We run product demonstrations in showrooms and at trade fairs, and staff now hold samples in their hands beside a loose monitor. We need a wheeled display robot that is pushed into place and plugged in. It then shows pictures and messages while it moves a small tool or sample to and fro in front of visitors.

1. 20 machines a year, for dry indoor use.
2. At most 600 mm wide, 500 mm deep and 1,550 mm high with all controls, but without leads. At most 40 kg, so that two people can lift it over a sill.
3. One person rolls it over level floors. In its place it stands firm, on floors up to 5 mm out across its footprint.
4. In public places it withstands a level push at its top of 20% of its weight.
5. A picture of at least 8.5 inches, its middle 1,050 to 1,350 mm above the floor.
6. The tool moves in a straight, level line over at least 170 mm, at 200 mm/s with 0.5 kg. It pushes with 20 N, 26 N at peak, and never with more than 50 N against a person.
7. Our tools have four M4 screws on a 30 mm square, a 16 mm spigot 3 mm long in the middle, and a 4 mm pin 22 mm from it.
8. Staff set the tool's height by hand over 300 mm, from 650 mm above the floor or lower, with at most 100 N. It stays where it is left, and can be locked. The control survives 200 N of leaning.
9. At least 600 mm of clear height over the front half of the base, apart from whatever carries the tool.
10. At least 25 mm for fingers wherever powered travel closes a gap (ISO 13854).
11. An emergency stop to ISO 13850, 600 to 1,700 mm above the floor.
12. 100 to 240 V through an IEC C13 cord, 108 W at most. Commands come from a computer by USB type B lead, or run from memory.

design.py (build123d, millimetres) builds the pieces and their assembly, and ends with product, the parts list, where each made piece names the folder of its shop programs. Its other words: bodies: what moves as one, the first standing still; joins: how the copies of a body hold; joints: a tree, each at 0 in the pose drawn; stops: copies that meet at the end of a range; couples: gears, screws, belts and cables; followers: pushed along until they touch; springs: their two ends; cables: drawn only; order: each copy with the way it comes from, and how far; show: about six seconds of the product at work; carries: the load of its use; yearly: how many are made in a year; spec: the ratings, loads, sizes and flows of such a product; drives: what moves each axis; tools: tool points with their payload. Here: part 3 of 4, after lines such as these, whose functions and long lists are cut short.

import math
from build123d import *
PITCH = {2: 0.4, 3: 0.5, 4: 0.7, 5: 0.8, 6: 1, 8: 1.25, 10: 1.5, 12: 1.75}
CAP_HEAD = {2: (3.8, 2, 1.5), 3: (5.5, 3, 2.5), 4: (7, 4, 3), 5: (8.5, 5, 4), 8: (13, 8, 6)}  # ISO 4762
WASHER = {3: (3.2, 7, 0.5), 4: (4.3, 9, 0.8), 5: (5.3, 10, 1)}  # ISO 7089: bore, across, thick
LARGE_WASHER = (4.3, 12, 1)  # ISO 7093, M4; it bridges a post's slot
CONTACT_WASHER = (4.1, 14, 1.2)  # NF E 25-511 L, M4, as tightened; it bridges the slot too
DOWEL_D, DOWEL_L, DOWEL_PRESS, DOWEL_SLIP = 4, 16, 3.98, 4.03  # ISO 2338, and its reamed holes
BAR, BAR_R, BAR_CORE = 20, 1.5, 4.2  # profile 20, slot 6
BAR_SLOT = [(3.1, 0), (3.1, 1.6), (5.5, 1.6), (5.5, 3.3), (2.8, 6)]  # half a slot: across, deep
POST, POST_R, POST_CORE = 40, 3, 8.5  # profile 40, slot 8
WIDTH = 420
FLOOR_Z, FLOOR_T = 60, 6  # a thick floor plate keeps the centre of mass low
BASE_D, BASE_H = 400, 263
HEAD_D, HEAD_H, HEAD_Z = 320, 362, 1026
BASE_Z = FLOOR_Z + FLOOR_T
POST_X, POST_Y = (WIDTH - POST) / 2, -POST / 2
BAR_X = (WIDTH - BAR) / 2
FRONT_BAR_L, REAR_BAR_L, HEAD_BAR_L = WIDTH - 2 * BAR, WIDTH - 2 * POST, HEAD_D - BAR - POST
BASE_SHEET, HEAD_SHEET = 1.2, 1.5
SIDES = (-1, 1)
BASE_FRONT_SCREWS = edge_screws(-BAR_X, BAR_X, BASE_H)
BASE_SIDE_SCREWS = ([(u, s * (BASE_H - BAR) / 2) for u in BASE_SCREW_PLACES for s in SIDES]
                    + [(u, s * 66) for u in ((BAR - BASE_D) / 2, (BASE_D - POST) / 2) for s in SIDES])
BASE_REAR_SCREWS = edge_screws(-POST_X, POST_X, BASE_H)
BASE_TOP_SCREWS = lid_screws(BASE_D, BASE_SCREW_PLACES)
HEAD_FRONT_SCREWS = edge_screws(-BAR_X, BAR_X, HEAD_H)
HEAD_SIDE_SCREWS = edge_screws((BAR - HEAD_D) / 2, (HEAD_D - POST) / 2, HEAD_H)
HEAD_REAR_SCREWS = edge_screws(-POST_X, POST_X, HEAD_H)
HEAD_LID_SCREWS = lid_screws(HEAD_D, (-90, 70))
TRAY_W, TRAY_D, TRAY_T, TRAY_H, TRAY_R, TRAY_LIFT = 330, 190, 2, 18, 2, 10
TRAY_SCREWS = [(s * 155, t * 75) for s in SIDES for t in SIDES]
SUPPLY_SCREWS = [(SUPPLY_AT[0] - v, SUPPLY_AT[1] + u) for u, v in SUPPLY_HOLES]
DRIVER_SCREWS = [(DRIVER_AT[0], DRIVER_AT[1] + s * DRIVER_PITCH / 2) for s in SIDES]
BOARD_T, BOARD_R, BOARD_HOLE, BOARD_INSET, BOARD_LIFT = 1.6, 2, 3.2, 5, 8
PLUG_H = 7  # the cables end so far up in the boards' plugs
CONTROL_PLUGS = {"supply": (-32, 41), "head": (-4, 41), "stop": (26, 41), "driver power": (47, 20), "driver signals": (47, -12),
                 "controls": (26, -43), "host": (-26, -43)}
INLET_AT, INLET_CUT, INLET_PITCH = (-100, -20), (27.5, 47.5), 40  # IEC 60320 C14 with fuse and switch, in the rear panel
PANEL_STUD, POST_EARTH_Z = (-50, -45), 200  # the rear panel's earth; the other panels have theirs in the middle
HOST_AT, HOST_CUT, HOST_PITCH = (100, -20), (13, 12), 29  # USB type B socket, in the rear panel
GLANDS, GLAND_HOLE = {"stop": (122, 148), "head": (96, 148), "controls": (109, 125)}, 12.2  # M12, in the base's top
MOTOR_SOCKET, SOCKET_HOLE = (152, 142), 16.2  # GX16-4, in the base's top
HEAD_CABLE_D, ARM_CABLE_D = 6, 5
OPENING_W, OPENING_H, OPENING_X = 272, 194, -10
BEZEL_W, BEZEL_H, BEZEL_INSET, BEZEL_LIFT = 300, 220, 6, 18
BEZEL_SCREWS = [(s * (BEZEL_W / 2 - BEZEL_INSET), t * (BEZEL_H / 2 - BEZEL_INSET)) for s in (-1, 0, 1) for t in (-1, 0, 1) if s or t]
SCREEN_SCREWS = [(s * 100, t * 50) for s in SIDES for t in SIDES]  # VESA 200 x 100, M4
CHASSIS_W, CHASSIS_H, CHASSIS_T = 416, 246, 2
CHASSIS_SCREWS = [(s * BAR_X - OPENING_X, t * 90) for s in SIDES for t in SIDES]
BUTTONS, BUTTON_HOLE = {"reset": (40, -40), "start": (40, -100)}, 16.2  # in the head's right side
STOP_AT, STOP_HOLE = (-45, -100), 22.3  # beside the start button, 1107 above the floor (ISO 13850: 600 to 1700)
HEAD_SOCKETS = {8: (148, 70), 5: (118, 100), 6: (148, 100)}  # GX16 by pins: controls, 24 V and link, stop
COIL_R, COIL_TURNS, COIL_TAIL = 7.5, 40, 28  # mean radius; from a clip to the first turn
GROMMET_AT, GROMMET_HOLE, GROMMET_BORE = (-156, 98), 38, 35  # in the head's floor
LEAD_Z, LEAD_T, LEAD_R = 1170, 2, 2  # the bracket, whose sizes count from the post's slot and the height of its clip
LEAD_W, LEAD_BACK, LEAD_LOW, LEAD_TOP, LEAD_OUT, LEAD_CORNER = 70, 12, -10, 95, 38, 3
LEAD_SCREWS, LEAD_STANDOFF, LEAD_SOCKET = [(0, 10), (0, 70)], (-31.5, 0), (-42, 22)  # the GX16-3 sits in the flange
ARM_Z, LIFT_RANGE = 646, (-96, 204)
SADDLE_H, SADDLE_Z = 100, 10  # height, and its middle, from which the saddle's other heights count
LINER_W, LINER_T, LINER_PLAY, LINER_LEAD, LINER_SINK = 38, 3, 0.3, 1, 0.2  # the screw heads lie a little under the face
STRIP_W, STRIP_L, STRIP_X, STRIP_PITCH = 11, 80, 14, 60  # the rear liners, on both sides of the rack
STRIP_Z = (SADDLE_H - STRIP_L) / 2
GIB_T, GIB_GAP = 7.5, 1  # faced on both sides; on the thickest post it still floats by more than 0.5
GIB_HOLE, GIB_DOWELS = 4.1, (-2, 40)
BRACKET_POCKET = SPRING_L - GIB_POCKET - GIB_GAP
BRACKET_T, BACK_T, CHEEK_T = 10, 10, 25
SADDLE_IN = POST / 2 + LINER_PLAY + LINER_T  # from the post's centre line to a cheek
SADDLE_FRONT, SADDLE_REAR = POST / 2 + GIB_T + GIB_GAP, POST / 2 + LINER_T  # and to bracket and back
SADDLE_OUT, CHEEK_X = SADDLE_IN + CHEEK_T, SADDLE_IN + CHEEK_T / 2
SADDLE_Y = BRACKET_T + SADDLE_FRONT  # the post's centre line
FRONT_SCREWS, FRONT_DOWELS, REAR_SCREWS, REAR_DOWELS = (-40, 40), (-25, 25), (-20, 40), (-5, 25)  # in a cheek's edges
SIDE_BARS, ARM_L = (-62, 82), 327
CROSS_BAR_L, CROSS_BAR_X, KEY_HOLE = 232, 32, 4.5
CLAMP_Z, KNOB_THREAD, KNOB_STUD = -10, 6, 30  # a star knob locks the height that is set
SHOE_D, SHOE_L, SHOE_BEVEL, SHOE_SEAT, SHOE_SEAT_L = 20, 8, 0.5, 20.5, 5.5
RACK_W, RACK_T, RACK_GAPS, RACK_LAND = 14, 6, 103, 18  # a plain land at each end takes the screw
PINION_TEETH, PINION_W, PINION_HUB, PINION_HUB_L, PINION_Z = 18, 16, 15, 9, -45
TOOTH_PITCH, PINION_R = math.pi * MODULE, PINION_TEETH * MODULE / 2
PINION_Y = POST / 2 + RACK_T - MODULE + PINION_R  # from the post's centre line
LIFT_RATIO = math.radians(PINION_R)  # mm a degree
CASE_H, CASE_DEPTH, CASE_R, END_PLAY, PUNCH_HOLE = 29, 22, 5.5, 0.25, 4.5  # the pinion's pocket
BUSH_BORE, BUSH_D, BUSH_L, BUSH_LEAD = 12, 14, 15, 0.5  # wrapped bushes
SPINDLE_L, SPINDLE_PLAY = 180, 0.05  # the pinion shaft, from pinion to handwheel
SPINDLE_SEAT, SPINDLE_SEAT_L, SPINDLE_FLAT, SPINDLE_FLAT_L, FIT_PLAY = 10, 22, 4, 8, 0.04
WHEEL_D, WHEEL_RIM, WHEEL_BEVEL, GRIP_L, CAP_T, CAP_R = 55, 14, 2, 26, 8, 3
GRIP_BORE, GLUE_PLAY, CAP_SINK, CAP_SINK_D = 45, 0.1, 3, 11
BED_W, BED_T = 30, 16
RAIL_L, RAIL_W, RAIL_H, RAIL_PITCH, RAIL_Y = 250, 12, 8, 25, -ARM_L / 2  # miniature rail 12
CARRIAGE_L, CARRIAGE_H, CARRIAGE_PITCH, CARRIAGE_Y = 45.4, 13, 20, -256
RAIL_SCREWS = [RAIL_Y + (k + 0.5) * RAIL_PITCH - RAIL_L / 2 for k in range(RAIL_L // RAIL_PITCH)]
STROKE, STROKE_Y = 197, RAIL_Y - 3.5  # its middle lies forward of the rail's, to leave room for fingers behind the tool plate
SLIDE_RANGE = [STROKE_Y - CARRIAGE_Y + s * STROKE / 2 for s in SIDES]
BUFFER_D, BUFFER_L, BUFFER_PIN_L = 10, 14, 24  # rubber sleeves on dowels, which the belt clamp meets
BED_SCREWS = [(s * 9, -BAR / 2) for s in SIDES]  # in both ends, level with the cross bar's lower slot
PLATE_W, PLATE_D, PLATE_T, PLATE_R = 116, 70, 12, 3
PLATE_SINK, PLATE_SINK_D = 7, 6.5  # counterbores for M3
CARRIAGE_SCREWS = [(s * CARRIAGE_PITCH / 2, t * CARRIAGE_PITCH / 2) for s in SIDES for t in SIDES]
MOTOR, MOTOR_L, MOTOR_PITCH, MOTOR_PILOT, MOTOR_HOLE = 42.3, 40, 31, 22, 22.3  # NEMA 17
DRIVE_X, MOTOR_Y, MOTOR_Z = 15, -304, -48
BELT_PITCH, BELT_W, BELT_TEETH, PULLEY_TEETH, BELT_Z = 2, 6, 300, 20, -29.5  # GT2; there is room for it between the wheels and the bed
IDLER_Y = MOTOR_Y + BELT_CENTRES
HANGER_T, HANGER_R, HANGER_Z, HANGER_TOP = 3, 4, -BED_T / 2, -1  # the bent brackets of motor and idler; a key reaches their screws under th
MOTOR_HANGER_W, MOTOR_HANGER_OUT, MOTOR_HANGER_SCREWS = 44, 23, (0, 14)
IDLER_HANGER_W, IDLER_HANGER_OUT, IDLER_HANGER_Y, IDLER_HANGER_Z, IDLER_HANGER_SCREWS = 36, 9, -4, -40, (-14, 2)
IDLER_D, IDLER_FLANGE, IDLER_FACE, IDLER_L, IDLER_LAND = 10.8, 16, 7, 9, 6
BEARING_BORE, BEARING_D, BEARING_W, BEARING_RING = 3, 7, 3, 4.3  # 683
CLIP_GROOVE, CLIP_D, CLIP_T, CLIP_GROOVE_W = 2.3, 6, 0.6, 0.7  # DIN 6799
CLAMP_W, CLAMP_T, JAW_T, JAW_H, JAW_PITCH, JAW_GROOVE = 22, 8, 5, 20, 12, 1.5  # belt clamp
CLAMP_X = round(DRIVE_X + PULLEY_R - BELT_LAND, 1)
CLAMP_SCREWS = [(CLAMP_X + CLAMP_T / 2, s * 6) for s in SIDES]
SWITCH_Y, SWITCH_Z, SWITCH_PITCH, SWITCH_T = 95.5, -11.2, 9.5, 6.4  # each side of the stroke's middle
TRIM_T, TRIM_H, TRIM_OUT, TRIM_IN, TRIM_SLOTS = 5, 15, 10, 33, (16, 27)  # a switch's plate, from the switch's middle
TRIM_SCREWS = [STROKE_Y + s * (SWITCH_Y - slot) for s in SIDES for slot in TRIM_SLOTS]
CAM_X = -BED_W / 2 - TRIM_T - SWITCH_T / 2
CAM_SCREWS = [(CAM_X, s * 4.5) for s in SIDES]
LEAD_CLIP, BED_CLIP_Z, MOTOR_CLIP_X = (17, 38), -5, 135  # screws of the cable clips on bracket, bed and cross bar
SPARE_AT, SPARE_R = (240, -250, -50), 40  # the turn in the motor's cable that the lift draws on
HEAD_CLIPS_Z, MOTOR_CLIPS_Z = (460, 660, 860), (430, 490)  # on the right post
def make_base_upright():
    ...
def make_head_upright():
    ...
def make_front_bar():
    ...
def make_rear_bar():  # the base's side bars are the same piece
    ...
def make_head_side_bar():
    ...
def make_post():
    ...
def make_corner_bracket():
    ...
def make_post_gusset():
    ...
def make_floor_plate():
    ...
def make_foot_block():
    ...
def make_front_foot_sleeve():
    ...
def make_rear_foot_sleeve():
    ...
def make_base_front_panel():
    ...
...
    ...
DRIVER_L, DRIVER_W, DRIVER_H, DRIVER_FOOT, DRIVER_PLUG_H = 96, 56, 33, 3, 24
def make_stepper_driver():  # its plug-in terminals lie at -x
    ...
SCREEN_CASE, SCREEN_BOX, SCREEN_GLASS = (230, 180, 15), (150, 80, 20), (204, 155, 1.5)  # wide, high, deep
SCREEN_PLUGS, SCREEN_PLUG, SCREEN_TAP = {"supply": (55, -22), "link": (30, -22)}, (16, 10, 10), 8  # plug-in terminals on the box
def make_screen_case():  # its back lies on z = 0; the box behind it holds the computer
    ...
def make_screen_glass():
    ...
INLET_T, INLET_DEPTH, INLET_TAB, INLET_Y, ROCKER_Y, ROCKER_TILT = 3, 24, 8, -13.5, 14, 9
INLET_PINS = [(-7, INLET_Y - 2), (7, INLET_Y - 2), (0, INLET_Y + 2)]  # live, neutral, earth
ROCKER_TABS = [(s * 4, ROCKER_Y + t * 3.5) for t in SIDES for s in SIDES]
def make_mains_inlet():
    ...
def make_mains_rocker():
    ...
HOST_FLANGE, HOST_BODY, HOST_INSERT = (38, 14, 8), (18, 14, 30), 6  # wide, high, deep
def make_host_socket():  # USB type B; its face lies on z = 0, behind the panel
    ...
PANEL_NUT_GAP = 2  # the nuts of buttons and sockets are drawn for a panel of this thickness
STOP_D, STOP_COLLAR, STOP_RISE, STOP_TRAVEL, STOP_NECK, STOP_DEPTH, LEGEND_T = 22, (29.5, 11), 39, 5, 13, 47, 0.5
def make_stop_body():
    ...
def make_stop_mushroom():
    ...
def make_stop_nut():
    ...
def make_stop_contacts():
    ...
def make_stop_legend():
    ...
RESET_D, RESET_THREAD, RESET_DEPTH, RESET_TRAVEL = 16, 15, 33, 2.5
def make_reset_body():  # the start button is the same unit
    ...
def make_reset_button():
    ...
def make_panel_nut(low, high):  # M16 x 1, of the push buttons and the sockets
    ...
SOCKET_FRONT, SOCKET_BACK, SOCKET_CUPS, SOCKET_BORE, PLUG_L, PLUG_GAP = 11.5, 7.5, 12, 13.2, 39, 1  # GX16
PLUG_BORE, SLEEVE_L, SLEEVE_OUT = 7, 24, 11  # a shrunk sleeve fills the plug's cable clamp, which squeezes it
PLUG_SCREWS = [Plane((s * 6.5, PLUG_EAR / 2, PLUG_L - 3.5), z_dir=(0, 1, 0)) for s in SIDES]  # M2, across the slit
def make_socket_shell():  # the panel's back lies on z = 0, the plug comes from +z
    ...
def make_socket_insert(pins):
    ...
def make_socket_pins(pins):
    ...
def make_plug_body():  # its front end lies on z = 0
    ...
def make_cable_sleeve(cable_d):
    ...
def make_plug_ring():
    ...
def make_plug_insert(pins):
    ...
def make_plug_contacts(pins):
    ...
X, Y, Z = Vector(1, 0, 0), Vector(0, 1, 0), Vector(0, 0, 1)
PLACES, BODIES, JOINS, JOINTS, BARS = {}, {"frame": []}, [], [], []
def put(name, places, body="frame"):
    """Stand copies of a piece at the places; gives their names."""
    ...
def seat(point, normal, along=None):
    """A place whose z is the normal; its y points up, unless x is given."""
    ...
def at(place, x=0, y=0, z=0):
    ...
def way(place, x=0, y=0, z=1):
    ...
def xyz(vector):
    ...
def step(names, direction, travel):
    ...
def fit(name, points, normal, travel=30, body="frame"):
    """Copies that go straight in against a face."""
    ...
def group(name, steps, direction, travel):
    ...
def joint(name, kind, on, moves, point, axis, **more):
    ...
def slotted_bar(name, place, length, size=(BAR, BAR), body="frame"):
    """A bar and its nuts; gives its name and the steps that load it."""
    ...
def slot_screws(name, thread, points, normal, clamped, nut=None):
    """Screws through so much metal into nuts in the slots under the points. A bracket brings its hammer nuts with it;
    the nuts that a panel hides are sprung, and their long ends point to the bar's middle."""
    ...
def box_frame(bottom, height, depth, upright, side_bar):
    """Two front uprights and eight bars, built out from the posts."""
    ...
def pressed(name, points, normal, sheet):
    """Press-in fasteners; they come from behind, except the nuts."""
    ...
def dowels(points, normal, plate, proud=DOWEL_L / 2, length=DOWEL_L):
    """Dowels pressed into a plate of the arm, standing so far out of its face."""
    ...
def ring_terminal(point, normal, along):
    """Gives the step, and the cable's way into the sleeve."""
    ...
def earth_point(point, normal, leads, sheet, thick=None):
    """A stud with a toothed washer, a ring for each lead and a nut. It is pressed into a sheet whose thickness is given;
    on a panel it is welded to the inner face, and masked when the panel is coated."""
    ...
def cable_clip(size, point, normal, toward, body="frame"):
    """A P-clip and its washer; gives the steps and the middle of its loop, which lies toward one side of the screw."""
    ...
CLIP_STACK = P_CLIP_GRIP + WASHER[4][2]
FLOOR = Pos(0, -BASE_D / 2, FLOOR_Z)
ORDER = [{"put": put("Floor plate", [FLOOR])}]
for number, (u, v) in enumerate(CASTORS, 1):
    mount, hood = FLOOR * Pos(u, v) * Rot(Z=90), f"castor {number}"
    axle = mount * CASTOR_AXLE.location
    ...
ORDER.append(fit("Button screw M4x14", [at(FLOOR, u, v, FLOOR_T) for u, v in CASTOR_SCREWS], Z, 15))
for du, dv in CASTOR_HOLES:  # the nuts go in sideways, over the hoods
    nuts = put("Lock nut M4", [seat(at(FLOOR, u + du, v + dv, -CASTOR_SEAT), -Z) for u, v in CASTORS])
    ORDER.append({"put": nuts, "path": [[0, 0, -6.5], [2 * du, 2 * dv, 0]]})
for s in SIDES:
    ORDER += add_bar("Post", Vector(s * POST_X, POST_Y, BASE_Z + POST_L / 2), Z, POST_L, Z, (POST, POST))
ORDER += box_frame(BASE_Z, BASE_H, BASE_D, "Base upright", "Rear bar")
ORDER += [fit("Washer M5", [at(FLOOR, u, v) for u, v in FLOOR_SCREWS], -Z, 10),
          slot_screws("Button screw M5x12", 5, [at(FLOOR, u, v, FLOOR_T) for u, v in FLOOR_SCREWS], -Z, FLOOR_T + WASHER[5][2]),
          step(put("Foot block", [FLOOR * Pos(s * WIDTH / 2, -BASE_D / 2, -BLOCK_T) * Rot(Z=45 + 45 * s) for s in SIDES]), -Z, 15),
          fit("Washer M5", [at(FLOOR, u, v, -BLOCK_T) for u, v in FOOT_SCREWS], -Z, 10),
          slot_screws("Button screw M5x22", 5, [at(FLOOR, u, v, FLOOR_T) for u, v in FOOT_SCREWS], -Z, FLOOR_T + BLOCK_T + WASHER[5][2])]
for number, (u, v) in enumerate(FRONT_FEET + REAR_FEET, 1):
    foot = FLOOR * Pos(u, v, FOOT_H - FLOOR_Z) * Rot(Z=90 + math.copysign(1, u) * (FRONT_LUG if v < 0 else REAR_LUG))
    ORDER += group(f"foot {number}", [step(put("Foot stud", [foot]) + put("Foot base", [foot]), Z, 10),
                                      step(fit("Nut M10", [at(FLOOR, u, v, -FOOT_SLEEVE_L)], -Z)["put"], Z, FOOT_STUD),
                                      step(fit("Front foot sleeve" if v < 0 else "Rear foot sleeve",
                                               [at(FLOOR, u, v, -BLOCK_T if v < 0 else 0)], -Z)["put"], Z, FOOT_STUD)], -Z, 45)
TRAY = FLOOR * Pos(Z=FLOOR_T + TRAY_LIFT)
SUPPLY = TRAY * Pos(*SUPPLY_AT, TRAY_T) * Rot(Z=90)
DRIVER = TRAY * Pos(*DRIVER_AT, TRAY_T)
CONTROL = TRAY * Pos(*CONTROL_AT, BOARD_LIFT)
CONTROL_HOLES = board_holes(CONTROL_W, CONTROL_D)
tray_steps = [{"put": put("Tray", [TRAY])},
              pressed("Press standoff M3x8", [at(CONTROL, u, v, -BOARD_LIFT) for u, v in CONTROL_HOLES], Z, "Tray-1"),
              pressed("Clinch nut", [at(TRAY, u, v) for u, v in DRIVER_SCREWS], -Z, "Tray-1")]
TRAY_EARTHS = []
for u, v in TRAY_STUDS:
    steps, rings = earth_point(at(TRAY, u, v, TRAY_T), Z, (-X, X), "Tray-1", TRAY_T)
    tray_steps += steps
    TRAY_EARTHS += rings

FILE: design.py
tray_steps += [step(put("Power supply", [SUPPLY]) + put("Terminal cover", [SUPPLY]), Z, 20),
               fit("Washer M3", [at(TRAY, u, v) for u, v in SUPPLY_SCREWS], -Z, 10),
               fit("Button screw M3x4", [at(TRAY, u, v, -WASHER[3][2]) for u, v in SUPPLY_SCREWS], -Z, 10),
               step(put("Stepper driver", [DRIVER]), Z, 20),
               fit("Button screw M4x8", [at(TRAY, u, v, TRAY_T + DRIVER_FOOT) for u, v in DRIVER_SCREWS], Z),
               step(put("Control board", [CONTROL]), Z, 20),
               fit("Button screw M3x6", [at(CONTROL, u, v, BOARD_T) for u, v in CONTROL_HOLES], Z)]
ORDER += [fit("Tray standoff", [at(FLOOR, u, v, FLOOR_T) for u, v in TRAY_SCREWS], Z),  # their threads, kept free of paint, earth the floor plate
          *group("tray", tray_steps, Z, 280),
          fit("Button screw M4x8", [at(TRAY, u, v, TRAY_T) for u, v in TRAY_SCREWS], Z)]
POST_EARTHS = []
for s in SIDES:
    point, inward = Vector(s * REAR_BAR_L / 2, POST_Y, POST_EARTH_Z), X * -s
    ring, lead = ring_terminal(point + inward * CONTACT_WASHER[2], inward, -Y)
    ORDER += [fit("Contact washer", [point], inward, 15), ring,
              slot_screws("Button screw M4x12", 4, [point], inward, CONTACT_WASHER[2] + RING_T, "Earthing nut")]
    POST_EARTHS.append(lead)

# ---------------------------------------------------------------- head frame and display
ORDER += box_frame(HEAD_Z, HEAD_H, HEAD_D, "Head upright", "Head side bar")
ORDER.append(fit("End cap", [Vector(s * BAR_X, BAR / 2 - HEAD_D, HEAD_Z) for s in SIDES], -Z, 10))
JOINS += [[f"End cap-{k}", f"Head upright-{k}", "press"] for k in (1, 2)]
CHASSIS = seat(Vector(OPENING_X, BAR + CHASSIS_T - HEAD_D, HEAD_Z + HEAD_H / 2), -Y)
SCREEN, BEZEL = CHASSIS * Pos(Z=CHASSIS_T), CHASSIS * Pos(Z=BEZEL_LIFT)
ORDER += [{"group": "display", "steps": [
    {"put": put("Display chassis", [CHASSIS])},
    pressed(f"Press standoff M3x{BEZEL_LIFT}", [at(CHASSIS, u, v) for u, v in BEZEL_SCREWS], -Y, "Display chassis-1"),
    step(put("Screen case", [SCREEN]) + put("Screen glass", [SCREEN]), -Y, 40),
    fit("Button screw M4x8", [at(CHASSIS, u, v) for u, v in SCREEN_SCREWS], Y),
    step(put("Bezel", [BEZEL]), -Y, 20),
    fit("Button screw M3x6", [at(BEZEL, u, v, HEAD_SHEET) for u, v in BEZEL_SCREWS], -Y)]},
    {"put": ["@display"], "path": [[0, 30, 0], [WIDTH + 10, 0, 0]]},
    slot_screws("Button screw M4x6", 4, [at(CHASSIS, u, v, CHASSIS_T) for u, v in CHASSIS_SCREWS], Y, CHASSIS_T)]

# ---------------------------------------------------------------- slide
ARM = Pos(-POST_X, POST_Y - SADDLE_Y, ARM_Z)
CARRIAGE = ARM * Pos(0, CARRIAGE_Y)
PLATE = CARRIAGE * Pos(Z=CARRIAGE_H)
DRIVE = ARM * Pos(DRIVE_X, MOTOR_Y, MOTOR_Z)
ROTOR = DRIVE * Rot(Z=180 / PULLEY_TEETH)
PULLEY = ROTOR * Pos(Z=BELT_Z - MOTOR_Z - PULLEY_HUB - 1 - PULLEY_FACE / 2)
IDLER = ARM * Pos(DRIVE_X, IDLER_Y, BELT_Z)
AXLE = ARM * Pos(DRIVE_X, IDLER_Y, IDLER_HANGER_Z)
CLAMP = seat(at(CARRIAGE, CLAMP_X, 0, BELT_Z), -X)
RAIL_HEADS = {y: at(ARM, 0, y, RAIL_H - RAIL_SINK) for y in RAIL_SCREWS}
UNDER_CARRIAGE = [y for y in RAIL_SCREWS if abs(y - CARRIAGE_Y) < CARRIAGE_L / 2 + 3]
BUFFERS = [at(ARM * place.location) for place in BUFFER_SEATS]
arm_steps = [{"put": put("Bed", [ARM], "arm")}, dowels(BUFFERS, X, "Bed-1", BUFFER_L, BUFFER_PIN_L), fit("Buffer", BUFFERS, X, 20, "arm")]
JOINS += [[f"Buffer-{k}", f"Dowel {DOWEL_D}x{BUFFER_PIN_L}-{k}", "press"] for k in (1, 2)]
arm_steps += [step(put("Rail", [ARM * Pos(0, RAIL_Y) * Rot(Z=90)], "arm") + put("Carriage", [CARRIAGE * Rot(Z=90)], "carriage"), Z, 20),
              fit("Cap screw M3x8", [head for y, head in RAIL_HEADS.items() if y not in UNDER_CARRIAGE], Z, 20, "arm"),
              {**fit("Cap screw M3x8", [RAIL_HEADS[y] for y in UNDER_CARRIAGE], Z, 20, "arm"), "aside": {"Carriage-1": [0, 100, 0]}}]
SWITCHES = {}
for s, end in zip(SIDES, ("front", "rear")):
    middle = seat(at(ARM, CAM_X, STROKE_Y + s * SWITCH_Y, SWITCH_Z), X * s)
    switch = SWITCHES[end] = middle * Pos(Z=-SWITCH_T / 2)
    parts = put("Limit switch", [switch], "arm") + put("Switch terminals", [switch], "arm") + put("Switch lever", [switch], f"{end} lever")
    arm_steps += group(f"{end} switch", [
        {"put": put("Switch plate", [middle * Pos(Z=(s * (SWITCH_T + TRIM_T) - TRIM_T) / 2)], "arm")}, step(parts, -X, 20),
        fit("Cap screw M2x10", [at(middle, u, v) - X * SWITCH_T / 2 for u, v in SWITCH_HOLES], -X, 20, "arm")], -X, 20)
    joint(f"{end} switch", "hinge", "arm", f"{end} lever", at(switch, *LEVER_HINGE, SWITCH_T / 2), -way(switch), range=[0, 10.5])
TRIM_BOLTS = [at(ARM, -BED_W / 2 - TRIM_T, y, HANGER_Z) for y in TRIM_SCREWS]
arm_steps += [fit("Washer M4", TRIM_BOLTS, -X, 10, "arm"), fit("Button screw M4x12", [p - X * WASHER[4][2] for p in TRIM_BOLTS], -X, 20, "arm")]
arm_steps += group("drive", [
    {"put": put("Motor bracket", [DRIVE], "arm")},
    step([copy for part in ("caps", "stator", "leads") for copy in put(f"Motor {part}", [DRIVE * Rot(Z=90)], "arm")]
         + put("Motor shaft", [ROTOR], "rotor"), -Z, 30),
    fit("Cap screw M3x6", [at(DRIVE, x, y, HANGER_T) for x, y in MOTOR_SCREWS], Z, 10, "arm"),
    step(put("Pulley", [PULLEY], "rotor"), Z, 20),  # its set screws, and the handwheel's, go in with threadlocker
    *[step(put("Set screw M3x5", [PULLEY * screw.offset(5).location], "rotor"), way(PULLEY * screw.location), 7) for screw in PULLEY_SCREWS]], -X, 60)
arm_steps.append(fit("Button screw M4x10", [at(ARM, -BED_W / 2 - HANGER_T, MOTOR_Y + y, HANGER_Z) for y in MOTOR_HANGER_SCREWS], -X, 20, "arm"))
wheel_steps = [{"put": put("Idler", [IDLER], "idler")}]
for number, s in enumerate(SIDES, 1):
    bearing = IDLER * Pos(Z=s * (IDLER_L - BEARING_W) / 2 - BEARING_W / 2)
    wheel_steps.append(step(put("Bearing outer ring", [bearing], "idler") + put("Bearing inner ring", [bearing], "arm"), Z * s, 8))
    JOINS += [[f"Bearing outer ring-{number}", "Idler-1", "press"], [f"Bearing inner ring-{number}", "Idler axle-1", "glue"]]
arm_steps += group("tensioner", [
    {"put": put("Idler bracket", [AXLE * Pos(Y=IDLER_HANGER_Y)], "arm")},
    fit("Idler axle", [at(AXLE, z=HANGER_T)], Z, 15, "arm"),
    fit("Lock nut M4", [at(AXLE)], -Z, 10, "arm"),
    *group("idler wheel", wheel_steps, Z, 15),
    step(put("Axle clip", [IDLER * Pos(Z=IDLER_L / 2 + CLIP_GROOVE_W - CLIP_T) * Rot(Z=180)], "arm"), X, 8)], -X, 50)
IDLER_BOLTS = [at(ARM, -BED_W / 2 - HANGER_T, IDLER_Y + y, HANGER_Z) for y in IDLER_HANGER_SCREWS]
arm_steps += [fit("Washer M4", IDLER_BOLTS, -X, 10, "arm"), fit("Button screw M4x10", [p - X * WASHER[4][2] for p in IDLER_BOLTS], -X, 20, "arm")]


def plate_screws(name, holes):
    return fit(name, [at(PLATE, x, y, PLATE_T - PLATE_SINK) for x, y in holes], Z, 15, "carriage")


# With the idler slackened, the endless belt goes in upright under the bed and drops over both wheels; it is then drawn to 13 N a run
arm_steps.append({"put": put("Belt", [ARM * Pos(DRIVE_X, MOTOR_Y, BELT_Z - BELT_W / 2) * Rot(Z=90)], "arm"), "in_place": "wound"})
arm_steps += group("table", [
    {"put": put("Tool plate", [PLATE], "carriage")},
    step(put("Switch cam", [seat(at(PLATE, CAM_X), X)], "carriage"), -Z, 10), plate_screws("Cap screw M3x10", CAM_SCREWS)], Z, 60)
arm_steps += [plate_screws("Cap screw M3x8", CARRIAGE_SCREWS),
              step(put("Belt clamp", [CLAMP], "carriage"), X, 50), plate_screws("Cap screw M3x12", CLAMP_SCREWS),
              step(put("Belt jaw", [seat(at(CLAMP), X)], "carriage"), -Z, 25),
              fit("Cap screw M3x12", [at(CLAMP, 0, s * JAW_PITCH / 2, -CLAMP_T) for s in SIDES], X, 20, "carriage")]

# ---------------------------------------------------------------- the arm's bars, saddle, clamp and lift
SADDLE = at(ARM, 0, SADDLE_Y, SADDLE_Z)


def lining(liner, face, holes):
    """A liner on a face of the saddle, and its screws."""
    return [step(put(liner, [face], "arm"), way(face), 10),
            fit("Sunk screw M3x8", [at(face, u, v, LINER_T - LINER_SINK) for u, v in holes], way(face), 12, "arm")]


def lined_cheek(cheek, liner, inward):
    face = seat(SADDLE - inward * SADDLE_IN, inward)
    return [{"put": put(cheek, [face], "arm")}, *lining(liner, face, LINER_HOLES)]


CROSS_BAR = seat(at(ARM, CROSS_BAR_X, -ARM_L - BAR / 2), X)
_, loading = slotted_bar("Arm cross bar", CROSS_BAR, CROSS_BAR_L, (BAR, 2 * BAR), "arm")
arm_steps += [step(put("Arm bracket", [seat(at(ARM, 0, BRACKET_T), -Y)], "arm"), Y, 20),
              fit("Cap screw M5x16", [at(ARM, x, BRACKET_T - BED_SINK[1], z) for x, z in BED_SCREWS], Y, 25, "arm"),
              fit("Arm side bar", [at(ARM, x, -ARM_L / 2, BAR / 2) for x in SIDE_BARS], -Y, 20, "arm"),
              fit("Cap screw M5x20", [at(ARM, x, BRACKET_T, BAR / 2) for x in SIDE_BARS], Y, 25, "arm"),
              fit("Button screw M5x12", [at(ARM, x, -ARM_L - BAR_SLOT[1][1], z) for x, z in CROSS_BAR_BOLTS], -Y, 20, "arm"),
              *group("cross bar", loading, X, CROSS_BAR_L)]
for s in SIDES:
    arm_steps.append(fit("Cross bar cap", [at(CROSS_BAR, z=s * CROSS_BAR_L / 2)], X * s, 10, "arm"))
    JOINS.append([arm_steps[-1]["put"][0], "Arm cross bar-1", "press"])
SHOE = seat(SADDLE + Vector(POST / 2, 0, CLAMP_Z), X)
KNOB = SHOE * Pos(Z=SHOE_L + KNOB_STUD)
SPRING_SEATS = [at(ARM, x, BRACKET_T - BRACKET_POCKET, z) for x, z in BRACKET_SPRINGS]
arm_steps += [dowels([at(ARM, x, BRACKET_T, z) for x, z in on_cheeks(FRONT_DOWELS, SADDLE_Z)], Y, "Arm bracket-1"),
              dowels([at(ARM, 0, BRACKET_T, SADDLE_Z + z) for z in GIB_DOWELS], Y, "Arm bracket-1", DOWEL_L - BRACKET_T),
              fit("Gib spring", SPRING_SEATS, Y, 15, "arm"),
              fit("Gib", [at(ARM, 0, BRACKET_T + GIB_GAP, SADDLE_Z)], Y, 15, "arm"),
              *group("left cheek", lined_cheek("Plain cheek", "Liner", X), Y, 20),
              *group("right cheek", lined_cheek("Clamp cheek", "Clamp liner", -X) + [step(put("Clamp shoe", [SHOE], "arm"), -X, 12)], Y, 20),
              fit("Cap screw M5x20", [at(ARM, x, 0, z) for x, z in on_cheeks(FRONT_SCREWS, SADDLE_Z)], -Y, 25, "arm")]
steps, BRACKET_LOOP = cable_clip(5, at(ARM, LEAD_CLIP[0], 0, LEAD_CLIP[1]), -Y, X, "arm")

arm_steps += steps + [fit("Button screw M4x10", [at(ARM, LEAD_CLIP[0], -CLIP_STACK, LEAD_CLIP[1])], -Y, 15, "arm")]
steps, BED_LOOP = cable_clip(5, at(ARM, -BED_W / 2, RAIL_Y, BED_CLIP_Z), -X, -Z, "arm")
arm_steps += steps + [fit("Button screw M4x10", [at(ARM, -BED_W / 2 - CLIP_STACK, RAIL_Y, BED_CLIP_Z)], -X, 15, "arm")]
point = at(ARM, MOTOR_CLIP_X, -ARM_L - BAR / 2, -BAR)
steps, CROSS_BAR_LOOP = cable_clip(5, point, -Z, Y, "arm")
arm_steps += steps + [slot_screws("Button screw M4x8", 4, [point], -Z, CLIP_STACK)]
BACK = seat(SADDLE + Y * SADDLE_REAR, Y)
PINION = seat(SADDLE + Vector(0, PINION_Y, PINION_Z), X)
HUB = PINION * Pos(Z=PINION_W / 2 + SPINDLE_L)
RACK = seat(Vector(-POST_X, 0, at(PINION).Z + round(sum(LIFT_RANGE) / 2 / TOOTH_PITCH) * TOOTH_PITCH), Y, Z)
back_steps = [{"put": put("Saddle back", [BACK], "arm")}, dowels([at(BACK, x, z) for x, z in on_cheeks(REAR_DOWELS)], -Y, "Saddle back-1")]
for s in SIDES:
    back_steps += lining("Rear liner", seat(at(BACK, s * STRIP_X, STRIP_Z), -Y), STRIP_HOLES)
for number, start in enumerate((CHANNEL[0] / 2 + END_PLAY, SADDLE_OUT - BUSH_LEAD - BUSH_L), 1):
    back_steps.append(fit("Bush", [at(PINION, z=start)], X, 50, "arm"))
    JOINS.append([f"Bush-{number}", "Saddle back-1", "press"])
back_steps += [step(put("Pinion", [PINION], "handwheel"), -Y, 30),
               step(put("Pinion shaft", [PINION * Pos(Z=PINION_W / 2)], "handwheel"), X, 80),
               fit("Cross pin", [at(PINION, z=-CROSS_PIN_X)], -Y, 25, "handwheel")]
JOINS += [["Cross pin-1", "Pinion-1", "press"], ["Cross pin-1", "Pinion shaft-1", "press"]]
ORDER += [step(put("Rack", [RACK]), Y, 20),
          slot_screws("Sunk screw M4x16", 4, [at(RACK, x) for x in RACK_SCREWS], Y, RACK_T),
          *group("arm", arm_steps, -Y, 80),
          *group("saddle back", back_steps, Y, 20),  # its screws draw the gib's springs together
          fit("Cap screw M5x20", [at(BACK, x, z, BACK_T) for x, z in on_cheeks(REAR_SCREWS)], Y, 25, "arm"),
          step(put("Clamp knob", [KNOB], "clamp knob") + put("Clamp stud", [KNOB], "clamp knob"), X, 30),
          step(put("Handwheel hub", [HUB], "handwheel"), X, 30),
          fit("Set screw M6x20", [at(HUB, SPINDLE_FLAT + 20, 0, WHEEL_RIM / 2)], Y, 30, "handwheel"),
          fit("Handwheel grip", [at(HUB, z=WHEEL_RIM)], X, 30, "handwheel"),
          fit("Handwheel cap", [at(HUB, z=WHEEL_RIM + GRIP_L)], X, 10, "handwheel"),
          fit("Button screw M5x16", [at(HUB, z=WHEEL_RIM + GRIP_L + CAP_T - CAP_SINK)], X, 20, "handwheel"),
          slot_screws("Lift stop", 8, [Vector(-WIDTH / 2, POST_Y, SADDLE.Z + end + s * (SADDLE_H + CAP_HEAD[8][0]) / 2)
                                       for s, end in zip(SIDES, LIFT_RANGE)], -X, 0)]
HEAD_LOOPS, MOTOR_LOOPS = [], []
for size, heights, toward, loops in ((12, HEAD_CLIPS_Z, Y, HEAD_LOOPS), (5, MOTOR_CLIPS_Z, -Y, MOTOR_LOOPS)):
    for z in heights:
        point = Vector(REAR_BAR_L / 2, POST_Y, z)
        steps, loop = cable_clip(size, point - X * LARGE_WASHER[2], -X, toward)
        ORDER += [fit("Large washer", [point], -X, 10), *steps, slot_screws("Button screw M4x12", 4, [point], -X, LARGE_WASHER[2] + CLIP_STACK)]
        loops.append(loop)


# ---------------------------------------------------------------- panels and what they carry
def hang_panel(name, face, outward, thick, screws, fittings=()):
    """Screw a panel to a face of the frame; fittings go into it on the bench."""
    copy = put(name, [face if way(face).dot(outward) > 0 else face * Pos(Z=-thick)])
    steps = group(f"{copy[0]} with fittings", [{"put": copy}, *fittings], outward, 50) if fittings else [step(copy, outward, 30)]
    points = [at(face, u, v) for u, v in screws]
    on_post = [p for p in points if abs(p.X) > REAR_BAR_L / 2 and p.Y > -POST]
    steps.append({**slot_screws("Button screw M4x6", 4, [p for p in points if p not in on_post], outward, thick), "travel": 50})
    return steps + ([slot_screws("Button screw M4x10", 4, on_post, outward, thick)] if on_post else [])


def box_faces(bottom, height, depth):
    middle = bottom + height / 2
    return {"front": seat(Vector(0, -depth, middle), -Y), "rear": seat(Vector(0, 0, middle), -Y),
            "left": seat(Vector(-WIDTH / 2, -depth / 2, middle), X), "right": seat(Vector(WIDTH / 2, -depth / 2, middle), X),
            "top": Pos(0, -depth / 2, bottom + height), "floor": Pos(0, -depth / 2, bottom)}


def socket_steps(pins, sheet):
    """A GX16 socket, put through its panel from inside."""
    place = SOCKETS[pins]
    JOINS.append([f"Socket insert {pins}-1", f"Socket shell {pins}-1", "press"])
    return [step([put(f"Socket {part} {pins}", [place])[0] for part in ("shell", "insert", "pins")], -way(place), 20),
            step(put(f"Socket nut {pins}", [place * Pos(Z=sheet - PANEL_NUT_GAP)]), way(place), 15)]


def plug_steps(pins, cable_d):
    """A GX16 plug, clamped on its cable's sleeve."""
    place = SOCKETS[pins] * Pos(Z=PLUG_GAP)
    cover = put(f"Cable sleeve {cable_d}", [place * Pos(Z=PLUG_L + SLEEVE_OUT - SLEEVE_L)])
    JOINS.append([cover[0], f"Plug body {pins}-1", "clamp"])
    parts = [put(f"Plug {part} {pins}", [place])[0] for part in ("body", "ring", "insert", "contacts")]
    screws = fit("Cap screw M2x5", [at(place * screw.location) for screw in PLUG_SCREWS], way(place, 0, 1, 0), 10)
    return group(f"plug {pins}", [{"put": parts}, step(cover, way(place), SLEEVE_L), screws], way(place), 15)


def gland_steps(point):
    """A cable gland in the base's top, and its nut."""
    return [step([put(f"Gland {part}", [seat(point, Z)])[0] for part in ("body", "ring", "seal", "dome")], Z, 15),
            fit("Gland nut", [point - Z * BASE_SHEET], -Z, 10)]


def button_steps(name):
    place = PUSH_BUTTONS[name]
    joint(name, "slide", "frame", f"{name} button", at(place), -X, range=[0, RESET_TRAVEL])
    return [step(put(f"{name.capitalize()} body", [place]) + put(f"{name.capitalize()} button", [place], f"{name} button"), X, 40),
            step(put(f"{name.capitalize()} nut", [place * Pos(Z=PANEL_NUT_GAP - HEAD_SHEET)]), -X, 35)]


BASE, HEAD = box_faces(BASE_Z, BASE_H, BASE_D), box_faces(HEAD_Z, HEAD_H, HEAD_D)
GLAND_SEATS = {name: at(BASE["top"], u, v, BASE_SHEET) for name, (u, v) in GLANDS.items()}
GROMMET = at(HEAD["floor"], *GROMMET_AT, -HEAD_SHEET)
LEAD = seat(Vector(-REAR_BAR_L / 2, POST_Y, LEAD_Z), X)
INLET = seat(at(BASE["rear"], *INLET_AT, -BASE_SHEET), Y)
ROCKER = INLET * Pos(0, ROCKER_Y, INLET_T - 1)
HOST = seat(at(BASE["rear"], *HOST_AT), Y)
STOP = seat(at(HEAD["right"], *STOP_AT, HEAD_SHEET + LEGEND_T), X)
PUSH_BUTTONS = {name: seat(at(HEAD["right"], u, v, HEAD_SHEET), X) for name, (u, v) in BUTTONS.items()}
SOCKETS = {3: seat(at(LEAD, LEAD_SOCKET[0], LEAD_TOP, LEAD_SOCKET[1]), -Z), 4: seat(at(BASE["top"], *MOTOR_SOCKET), Z),
           **{pins: seat(at(HEAD["floor"], u, v), -Z) for pins, (u, v) in HEAD_SOCKETS.items()}}
earth_steps, PANEL_EARTHS = earth_point(at(BASE["rear"], *PANEL_STUD), -Y, (-X, -Z), "Base rear panel-1")
PANEL_STUDS = {side: earth_point(at(BASE[side]), inward, [lead], sheet)
               for side, inward, lead, sheet in (("left", X, -Z, "Base side panel-1"), ("front", Y, -Z, "Base front panel-1"),
                                                 ("top", -Z, Y, "Base top panel-1"), ("right", -X, -Z, "Base side panel-2"))}
ORDER += hang_panel("Base top panel", BASE["top"], Z, BASE_SHEET, BASE_TOP_SCREWS, [
    *PANEL_STUDS["top"][0], *[fitting for point in GLAND_SEATS.values() for fitting in gland_steps(point)], *socket_steps(4, BASE_SHEET)])
ORDER += hang_panel("Base rear panel", BASE["rear"], Y, BASE_SHEET, BASE_REAR_SCREWS, [
    *earth_steps, step(put("Mains inlet", [INLET]) + put("Mains rocker", [ROCKER * Rot(Y=-ROCKER_TILT)], "rocker"), Y, 40),
    fit("Sunk screw M3x8", [at(INLET, s * INLET_PITCH / 2, 0, INLET_T) for s in SIDES], Y, 15),
    fit("Nut M3", [at(INLET, s * INLET_PITCH / 2, 0, -BASE_SHEET) for s in SIDES], -Y, 10),
    step(put("Host socket", [HOST]), -Y, 10),
    fit("Button screw M3x6", [at(HOST, s * HOST_PITCH / 2, 0, BASE_SHEET) for s in SIDES], Y, 15)])
ORDER += hang_panel("Base side panel", BASE["left"], -X, BASE_SHEET, BASE_SIDE_SCREWS, PANEL_STUDS["left"][0])
ORDER += hang_panel("Base side panel", BASE["right"], X, BASE_SHEET, BASE_SIDE_SCREWS, PANEL_STUDS["right"][0])
ORDER += hang_panel("Base front panel", BASE["front"], -Y, BASE_SHEET, BASE_FRONT_SCREWS, PANEL_STUDS["front"][0])
point = at(LEAD, *LEAD_STANDOFF, LEAD_T + TRAY_LIFT)
steps, LEAD_LOOP = cable_clip(5, point, X, -Y)
ORDER += [*group("lead bracket", [{"put": put("Lead bracket", [LEAD])}, *socket_steps(3, LEAD_T),
                                  fit("Tray standoff", [at(LEAD, *LEAD_STANDOFF, LEAD_T)], X, 15),
                                  fit("Lock nut M4", [at(LEAD, *LEAD_STANDOFF)], -X, 10)], X, 30),
          slot_screws("Button screw M4x12", 4, [at(LEAD, u, v) for u, v in LEAD_SCREWS], X, LEAD_T),
          *steps, fit("Button screw M4x10", [point + X * CLIP_STACK], X, 15)]
ORDER += hang_panel("Head floor panel", HEAD["floor"], -Z, HEAD_SHEET, HEAD_LID_SCREWS, [
    fit("Grommet", [GROMMET], -Z, 10), *[fitting for pins in HEAD_SOCKETS for fitting in socket_steps(pins, HEAD_SHEET)]])
for pins in SOCKETS:
    ORDER += plug_steps(pins, HEAD_CABLE_D if pins in HEAD_SOCKETS else ARM_CABLE_D)
ORDER += hang_panel("Head right panel", HEAD["right"], X, HEAD_SHEET, HEAD_SIDE_SCREWS, [
    *button_steps("reset"), *button_steps("start"), fit("Stop legend", [at(STOP, z=-LEGEND_T)], X, 10),
    step(put("Stop button body", [STOP]) + put("Stop mushroom", [STOP], "mushroom"), X, 20),
    step(put("Stop button nut", [STOP * Pos(Z=PANEL_NUT_GAP - HEAD_SHEET - LEGEND_T)]), -X, 15),
    step(put("Stop contacts", [STOP]), -X, 10)])
ORDER += hang_panel("Head left panel", HEAD["left"], -X, HEAD_SHEET, HEAD_SIDE_SCREWS)
ORDER += hang_panel("Head front panel", HEAD["front"], -Y, HEAD_SHEET, HEAD_FRONT_SCREWS)
ORDER += hang_panel("Head rear panel", HEAD["rear"], Y, HEAD_SHEET, HEAD_REAR_SCREWS)
ORDER += hang_panel("Head top panel", HEAD["top"], Z, HEAD_SHEET, HEAD_LID_SCREWS)
JOINS += [["Grommet-1", "Head floor panel-1", "snap"], ["Handwheel grip-1", "Handwheel hub-1", "glue"], ["Screen glass-1", "Screen case-1", "glue"]]

# ---------------------------------------------------------------- joints
DRAG = ["Gib-1", "Post-1"]
joint("lift", "slide", "frame", "arm", SADDLE, Z, range=list(LIFT_RANGE), after={"clamp": 360}, holds_by=DRAG)
joint("handwheel", "hinge", "arm", "handwheel", at(PINION), X, range=[end / LIFT_RATIO for end in LIFT_RANGE], after={"clamp": 360}, holds_by=DRAG)
joint("clamp", "screw", "arm", "clamp knob", at(KNOB), X, pitch=PITCH[KNOB_THREAD], range=[0, 20 * 360], comes_out=True)  # one turn unlocks the saddle
joint("slide", "slide", "arm", "carriage", at(PLATE), Y, range=SLIDE_RANGE)
joint("motor", "hinge", "arm", "rotor", at(DRIVE), Z)
joint("idler", "hinge", "arm", "idler", at(IDLER), Z)
joint("mains switch", "hinge", "frame", "rocker", at(ROCKER), Z, range=[0, 2 * ROCKER_TILT])
joint("stop button", "slide", "frame", "mushroom", at(STOP, z=STOP_RISE), -X, range=[0, STOP_TRAVEL])

# ---------------------------------------------------------------- cables
BEND = 4.5  # bend radius of laid cables, in diameters


def laid(d, corners, body="frame"):
    """Stations along straight runs between the corners, which are rounded."""
    corners = [Vector(corner) for corner in corners]
    ways = [(b - a).normalized() for a, b in zip(corners, corners[1:])]
    stations = [(corners[0], ways[0])]
    for corner, before, after in zip(corners[1:], ways, ways[1:]):
        reach = BEND * d * math.tan(math.radians(before.get_angle(after)) / 2)
        if (corner - before * reach - stations[-1][0]).dot(before) > 1:
            stations.append((corner - before * reach, before))
        stations.append((corner + after * reach, after))
    if (corners[-1] - stations[-1][0]).length > 1:
        stations.append((corners[-1], ways[-1]))
    return [[body, xyz(point), xyz(heading)] for point, heading in stations]


def cable(d, colour, stations):
    return {"d": d, "finish": f"{colour} plastic", "through": stations}


def wire(d, colour, *corners, body="frame"):
    return cable(d, colour, laid(d, corners, body))


def moved(point, x=None, y=None, z=None):
    return Vector(point.X if x is None else x, point.Y if y is None else y, point.Z if z is None else z)


def base_wiring():
    core, cord = 2.4, 4
    live, neutral, earth = [at(INLET, x, y, -INLET_DEPTH - INLET_TAB) for x, y in INLET_PINS]
    tabs = [at(INLET, x, y, -INLET_DEPTH - INLET_TAB) for x, y in ROCKER_TABS]
    plus, _, minus, _, ground, supply_n, supply_l = [at(SUPPLY, x + 3, y, z + 1.5) for x, y, z in SUPPLY_TERMINALS]
    plugs = {name: at(CONTROL, u, v, BOARD_T + PLUG_H) for name, (u, v) in CONTROL_PLUGS.items()}
    rings, posts = [point for point, _ in PANEL_EARTHS + TRAY_EARTHS], [point for point, _ in POST_EARTHS]
    wires = []
    for colour, pin, switch_in, switch_out, terminal in (("brown", live, tabs[0], tabs[2], supply_l), ("blue", neutral, tabs[1], tabs[3], supply_n)):
        wires += [wire(core, colour, pin, pin - Y * 14, switch_in - Y * 14, switch_in),
                  wire(core, colour, switch_out, moved(switch_out, y=-116), moved(terminal, y=-116), terminal)]
    wires += [wire(core, "green", earth, moved(earth, y=-64), moved(rings[0], x=-80, y=-64), moved(rings[0], x=-80), rings[0]),
              wire(core, "green", rings[1], moved(rings[1], z=112), moved(rings[1], y=-60, z=112), (-146, -60, 112),
                   moved(rings[2], x=-146, z=112), moved(rings[2], x=-146), rings[2]),
              wire(core, "green", rings[3], moved(rings[3], x=-63), moved(rings[3], x=-63, z=120), moved(ground, y=rings[3].Y, z=120),
                   moved(ground, y=rings[3].Y), ground),
              wire(core, "green", rings[4], moved(rings[4], x=-52), moved(rings[4], x=-52, z=215), moved(posts[0], y=-80), posts[0]),
              wire(core, "green", rings[5], moved(rings[5], x=12), moved(rings[5], x=12, z=150), moved(posts[1], y=-100), posts[1])]
    for (_, [(end, out)]), (start, along) in zip(PANEL_STUDS.values(), TRAY_EARTHS[-len(PANEL_STUDS):]):
        wires.append(wire(core, "green", start, start + along * 22, start + along * 22 + Z * 50, end + out * 40, end))
    for colour, terminal, plug, height in (("red", plus, plugs["supply"] - X * 2.5, 122), ("black", minus, plugs["supply"] + X * 2.5, 130)):
        wires.append(wire(core, colour, terminal, terminal + Y * 15, moved(terminal + Y * 15, z=height), moved(plug, z=height), plug))
    for name, y in (("driver power", 8), ("driver signals", -18)):
        terminal = at(DRIVER, 6 - DRIVER_W / 2, y, DRIVER_PLUG_H)
        wires.append(wire(cord, "grey", plugs[name], moved(plugs[name], z=125), moved(terminal, z=125), terminal))
    host = at(HOST, z=-HOST_BODY[2])
    wires.append(wire(cord, "black", plugs["host"], moved(plugs["host"], z=host.Z), host - Y * 25, host))
    for name, pins, angle in (("stop", 6, 20), ("head", 5, 140), ("controls", 8, 260)):  # the three together are thicker than their clips' bore
        gland, end = GLAND_SEATS[name], at(SOCKETS[pins], z=PLUG_L / 2)
        aside = X.rotate(Axis.Z, angle) * HEAD_CABLE_D / math.sqrt(3)
        wires.append(wire(HEAD_CABLE_D, "light grey", plugs[name], moved(plugs[name], z=210), moved(gland, z=280), gland + Z * 40,
                          HEAD_LOOPS[0] + aside - Z * 24, HEAD_LOOPS[-1] + aside + Z * 24, moved(end, z=HEAD_Z - 72), end))
    return wires


def motor_cables():
    d, terminal = ARM_CABLE_D, at(DRIVER, 6 - DRIVER_W / 2, 26, DRIVER_PLUG_H)
    cups, plug = at(SOCKETS[4], z=-SOCKET_CUPS), at(SOCKETS[4], z=PLUG_L / 2)
    leads = at(DRIVE, MOTOR / 2 + MOTOR_LEAD_L, 0, MOTOR_LEAD_Z)
    up_the_post = laid(d, [plug, plug + Z * 43, MOTOR_LOOPS[0] - Z * 17, MOTOR_LOOPS[1] + Z * 22, MOTOR_LOOPS[1] + Vector(-22, -26, 36)])
    on_the_arm = laid(d, [CROSS_BAR_LOOP + X * 8, CROSS_BAR_LOOP - X * 16, leads + X * 10, leads], "arm")
    spare = [["arm", xyz(at(ARM, *SPARE_AT) + Vector(SPARE_R * math.cos(turn), SPARE_R * math.sin(turn), 2 * turn)), xyz(Vector(-math.sin(turn), math.cos(turn), 0))]
             for turn in (math.radians(angle) for angle in (-180, -90, 0, 100))]
    return [wire(d, "#39404e", terminal, moved(terminal, z=190), cups - Z * 50, cups), cable(d, "#39404e", up_the_post + spare + on_the_arm)]


def coil_stations():
    """Four to a turn, from the top down."""
    top, count = LEAD_LOOP.Z - COIL_TAIL, 4 * COIL_TURNS
    fall = (top - BRACKET_LOOP.Z - COIL_TAIL) / count
    stations = []
    for k in range(count + 1):
        out = (-Y).rotate(Axis.Z, -90 * k)
        heading = -Z if k in (count // 2, count // 2 + 1) else out.cross(Z) * COIL_R * math.pi / 2 - Z * fall
        stations.append(["arm" if k > count // 2 else "frame", xyz(moved(GROMMET, z=top - k * fall) + out * COIL_R), xyz(heading.normalized())])
    return stations


def switch_leads():
    d, plug = ARM_CABLE_D, at(SOCKETS[3], z=PLUG_L / 2)
    tabs = {end: [at(switch, x, -SWITCH_FOOT - SWITCH_TAB, SWITCH_T / 2) for x in SWITCH_TABS[::2]] for end, switch in SWITCHES.items()}
    down = moved(BRACKET_LOOP, x=at(ARM, -26).X)
    low = at(ARM, z=-32).Z
    parting = moved(down, y=at(ARM, y=-34).Y, z=low)
    in_the_head = laid(d, [plug, plug - Z * 38, LEAD_LOOP + Z * 12, LEAD_LOOP - Z * 6])
    on_the_arm = laid(d, [BRACKET_LOOP + Z * 8, BRACKET_LOOP - Z * 24, down - Z * 24, moved(down, z=low), parting], "arm")
    leads = [cable(d, "black", in_the_head + coil_stations() + on_the_arm)]
    for s, rear, front in zip(SIDES, tabs["rear"], reversed(tabs["front"])):
        leads += [wire(1.5, "black", parting + X * s, moved(rear, z=low), rear, body="arm"),
                  wire(1.5, "black", parting + Z * s, moved(parting, y=BED_LOOP.Y + 70) + Z * s, BED_LOOP + Y * 20 + Z * s, BED_LOOP - Y * 20 + Z * s,
                       moved(front, y=front.Y + 30, z=low + 3 * s), moved(front, z=low + 3 * s), front, body="arm")]
    return leads


def head_wiring():
    cord, core = 3.5, 1.8
    controls, head, stop, switches = [at(SOCKETS[pins], z=-SOCKET_CUPS) for pins in (8, 5, 6, 3)]
    wires = [wire(cord, "black", controls - X * 2, moved(controls - X * 2, z=1305), moved(switches, z=1305), switches)]
    for s, colour, name in ((-1, "grey", "link"), (1, "red", "supply")):
        start, terminal = head + X * 2 * s, at(SCREEN, *SCREEN_PLUGS[name], -SCREEN_BOX[2] - SCREEN_PLUG[2])
        wires.append(wire(cord, colour, start, moved(start, z=terminal.Z), terminal + Y * 50, terminal))
    for reach, button in zip((1, 3), PUSH_BUTTONS.values()):
        for s in SIDES:
            start, terminal = controls + Vector(reach, 2 * s, 0), at(button, s * 4, 0, -RESET_DEPTH)
            wires.append(wire(core, "red", start, moved(start, z=terminal.Z), moved(terminal, x=start.X + 4 * s), terminal))
    for s in SIDES:
        for t in SIDES:
            start, terminal = stop + Vector(2 * s, 2 * t, 0), at(STOP, s * 5, t * 14, -STOP_DEPTH)
            wires.append(wire(core, "yellow", start, moved(start, z=terminal.Z), moved(terminal, x=start.X - 55), terminal))
    return wires


def copies(name, part):
    return [place * part for place in PLACES[name]]


if __name__ == "__main__":
    assembly = Compound(children=[
        *copies("Floor plate", make_floor_plate()),  # Floor plate
        *copies("Castor mount", make_castor_mount()),  # Castor mount
        *copies("Castor hood", make_castor_hood()),  # Castor hood
        *copies("Castor left wheel", make_castor_wheel(1)),  # Castor left wheel
        *copies("Castor right wheel", make_castor_wheel(-1)),  # Castor right wheel
        *copies("Post", make_post()),  # Post
        *copies("Rear bar", make_rear_bar()),  # Rear bar
        *copies("Post gusset", make_post_gusset()),  # Post gusset
        *copies("Base upright", make_base_upright()),  # Base upright
        *copies("Corner bracket", make_corner_bracket()),  # Corner bracket
        *copies("Front bar", make_front_bar()),  # Front bar
        *copies("Foot block", make_foot_block()),  # Foot block
        *copies("Front foot sleeve", make_front_foot_sleeve()),  # Front foot sleeve
        *copies("Rear foot sleeve", make_rear_foot_sleeve()),  # Rear foot sleeve
        *copies("Foot stud", make_foot_stud()),  # Foot stud
        *copies("Foot base", make_foot_base()),  # Foot base
        *copies("Tray", make_tray()),  # Tray
        *copies("Clinch nut", make_clinch_nut()),  # Clinch nut
        *copies("Ring terminal", make_ring_terminal()),  # Ring terminal
        *copies("Ring sleeve", make_ring_sleeve()),  # Ring sleeve
        *copies("Earth stud", make_earth_stud()),  # Earth stud
        *copies("Power supply", make_power_supply()),  # Power supply
        *copies("Terminal cover", make_terminal_cover()),  # Terminal cover
        *copies("Stepper driver", make_stepper_driver()),  # Stepper driver
        *copies("Control board", make_control_board()),  # Control board
        *copies("Tray standoff", make_tray_standoff()),  # Tray standoff
        *copies("Head side bar", make_head_side_bar()),  # Head side bar
        *copies("Head upright", make_head_upright()),  # Head upright
        *copies("End cap", make_end_cap(1)),  # End cap
        *copies("Display chassis", make_display_chassis()),  # Display chassis
        *copies("Screen case", make_screen_case()),  # Screen case
        *copies("Screen glass", make_screen_glass()),  # Screen glass
        *copies("Bezel", make_bezel()),  # Bezel
        *copies("Bed", make_bed()),  # Bed
        *copies("Buffer", make_buffer()),  # Buffer
        *copies("Rail", make_rail()),  # Rail
        *copies("Carriage", make_carriage()),  # Carriage
        *copies("Switch plate", make_switch_plate()),  # Switch plate
        *copies("Limit switch", make_switch_case()),  # Limit switch
        *copies("Switch terminals", make_switch_terminals()),  # Switch terminals
        *copies("Switch lever", make_switch_lever()),  # Switch lever
        *copies("Motor bracket", make_motor_bracket()),  # Motor bracket
        *copies("Motor caps", make_motor_caps()),  # Motor caps
        *copies("Motor stator", make_motor_stator()),  # Motor stator
        *copies("Motor leads", make_motor_leads()),  # Motor leads
        *copies("Motor shaft", make_motor_shaft()),  # Motor shaft
        *copies("Pulley", make_pulley()),  # Pulley
        *copies("Idler", make_idler()),  # Idler
        *copies("Bearing outer ring", make_bearing_outer_ring()),  # Bearing outer ring
        *copies("Bearing inner ring", make_bearing_inner_ring()),  # Bearing inner ring
        *copies("Idler bracket", make_idler_bracket()),  # Idler bracket

        *copies("Idler axle", make_idler_axle()),  # Idler axle
        *copies("Axle clip", make_axle_clip()),  # Axle clip
        *copies("Tool plate", make_tool_plate()),  # Tool plate
        *copies("Belt clamp", make_belt_clamp()),  # Belt clamp
        *copies("Switch cam", make_switch_cam()),  # Switch cam
        *copies("Belt", make_belt()),  # Belt
        *copies("Belt jaw", make_belt_jaw()),  # Belt jaw
        *copies("Arm cross bar", make_arm_cross_bar()),  # Arm cross bar
        *copies("Arm bracket", make_arm_bracket()),  # Arm bracket
        *copies("Arm side bar", make_arm_side_bar()),  # Arm side bar
        *copies("Cross bar cap", make_end_cap(2)),  # Cross bar cap
        *copies("Gib spring", make_gib_spring()),  # Gib spring
        *copies("Gib", make_gib()),  # Gib
        *copies("Liner", make_liner()),  # Liner
        *copies("Plain cheek", make_plain_cheek()),  # Plain cheek
        *copies("Clamp cheek", make_clamp_cheek()),  # Clamp cheek
        *copies("Clamp liner", make_clamp_liner()),  # Clamp liner
        *copies("Clamp shoe", make_clamp_shoe()),  # Clamp shoe
        *copies("Cable clip 5", make_cable_clip(5)),  # Cable clip 5
        *copies("Rack", make_rack()),  # Rack
        *copies("Saddle back", make_saddle_back()),  # Saddle back
        *copies("Rear liner", make_rear_liner()),  # Rear liner
        *copies("Bush", make_bush()),  # Bush
        *copies("Pinion", make_pinion()),  # Pinion
        *copies("Pinion shaft", make_pinion_shaft()),  # Pinion shaft
        *copies("Cross pin", make_cross_pin()),  # Cross pin
        *copies("Clamp knob", make_clamp_knob()),  # Clamp knob
        *copies("Clamp stud", make_clamp_stud()),  # Clamp stud
        *copies("Handwheel hub", make_handwheel_hub()),  # Handwheel hub
        *copies("Handwheel grip", make_handwheel_grip()),  # Handwheel grip
        *copies("Handwheel cap", make_handwheel_cap()),  # Handwheel cap
        *copies("Lift stop", make_cap_screw(8, 10)),  # Lift stop
        *copies("Cable clip 12", make_cable_clip(12)),  # Cable clip 12
        *copies("Gland body", make_gland_body()),  # Gland body
        *copies("Gland ring", make_gland_ring()),  # Gland ring
        *copies("Gland seal", make_gland_seal()),  # Gland seal
        *copies("Gland dome", make_gland_dome()),  # Gland dome
        *copies("Gland nut", make_gland_nut()),  # Gland nut
        *copies("Base top panel", make_base_top_panel()),  # Base top panel
        *copies("Mains inlet", make_mains_inlet()),  # Mains inlet
        *copies("Mains rocker", make_mains_rocker()),  # Mains rocker
        *copies("Host socket", make_host_socket()),  # Host socket
        *copies("Base rear panel", make_base_rear_panel()),  # Base rear panel
        *copies("Base side panel", make_base_side_panel()),  # Base side panel
        *copies("Base front panel", make_base_front_panel()),  # Base front panel
        *copies("Lead bracket", make_lead_bracket()),  # Lead bracket
        *copies("Head floor panel", make_head_floor_panel()),  # Head floor panel
        *copies("Grommet", make_grommet()),  # Grommet
        *copies("Socket shell 3", make_socket_shell()),  # Socket shell 3
        *copies("Socket insert 3", make_socket_insert(3)),  # Socket insert 3
        *copies("Socket pins 3", make_socket_pins(3)),  # Socket pins 3
        *copies("Socket nut 3", make_panel_nut(2, 4)),  # Socket nut 3
        *copies("Plug body 3", make_plug_body()),  # Plug body 3
        *copies("Plug insert 3", make_plug_insert(3)),  # Plug insert 3
        *copies("Plug contacts 3", make_plug_contacts(3)),  # Plug contacts 3
        *copies("Plug ring 3", make_plug_ring()),  # Plug ring 3
        *copies("Socket shell 4", make_socket_shell()),  # Socket shell 4
        *copies("Socket insert 4", make_socket_insert(4)),  # Socket insert 4
        *copies("Socket pins 4", make_socket_pins(4)),  # Socket pins 4
        *copies("Socket nut 4", make_panel_nut(2, 4)),  # Socket nut 4
        *copies("Plug body 4", make_plug_body()),  # Plug body 4
        *copies("Plug insert 4", make_plug_insert(4)),  # Plug insert 4
        *copies("Plug contacts 4", make_plug_contacts(4)),  # Plug contacts 4
        *copies("Plug ring 4", make_plug_ring()),  # Plug ring 4
        *copies("Socket shell 5", make_socket_shell()),  # Socket shell 5
        *copies("Socket insert 5", make_socket_insert(5)),  # Socket insert 5
        *copies("Socket pins 5", make_socket_pins(5)),  # Socket pins 5
        *copies("Socket nut 5", make_panel_nut(2, 4)),  # Socket nut 5
        *copies("Plug body 5", make_plug_body()),  # Plug body 5
        *copies("Plug insert 5", make_plug_insert(5)),  # Plug insert 5
        *copies("Plug contacts 5", make_plug_contacts(5)),  # Plug contacts 5
        *copies("Plug ring 5", make_plug_ring()),  # Plug ring 5
        *copies("Socket shell 6", make_socket_shell()),  # Socket shell 6
        *copies("Socket insert 6", make_socket_insert(6)),  # Socket insert 6
        *copies("Socket pins 6", make_socket_pins(6)),  # Socket pins 6
        *copies("Socket nut 6", make_panel_nut(2, 4)),  # Socket nut 6
        *copies("Plug body 6", make_plug_body()),  # Plug body 6
        *copies("Plug insert 6", make_plug_insert(6)),  # Plug insert 6
        *copies("Plug contacts 6", make_plug_contacts(6)),  # Plug contacts 6
        *copies("Plug ring 6", make_plug_ring()),  # Plug ring 6
        *copies("Socket shell 8", make_socket_shell()),  # Socket shell 8
        *copies("Socket insert 8", make_socket_insert(8)),  # Socket insert 8
        *copies("Socket pins 8", make_socket_pins(8)),  # Socket pins 8
        *copies("Socket nut 8", make_panel_nut(2, 4)),  # Socket nut 8
        *copies("Plug body 8", make_plug_body()),  # Plug body 8
        *copies("Plug insert 8", make_plug_insert(8)),  # Plug insert 8
        *copies("Plug contacts 8", make_plug_contacts(8)),  # Plug contacts 8
        *copies("Plug ring 8", make_plug_ring()),  # Plug ring 8
        *copies("Cable sleeve 5", make_cable_sleeve(ARM_CABLE_D)),  # Cable sleeve 5
        *copies("Cable sleeve 6", make_cable_sleeve(HEAD_CABLE_D)),  # Cable sleeve 6
        *copies("Stop legend", make_stop_legend()),  # Stop legend
        *copies("Stop button body", make_stop_body()),  # Stop button body
        *copies("Stop mushroom", make_stop_mushroom()),  # Stop mushroom
        *copies("Stop button nut", make_stop_nut()),  # Stop button nut
        *copies("Stop contacts", make_stop_contacts()),  # Stop contacts
        *copies("Reset body", make_reset_body()),  # Reset body
        *copies("Reset button", make_reset_button()),  # Reset button
        *copies("Reset nut", make_panel_nut(-5, -2)),  # Reset nut
        *copies("Start body", make_reset_body()),  # Start body
        *copies("Start button", make_reset_button()),  # Start button
        *copies("Start nut", make_panel_nut(-5, -2)),  # Start nut
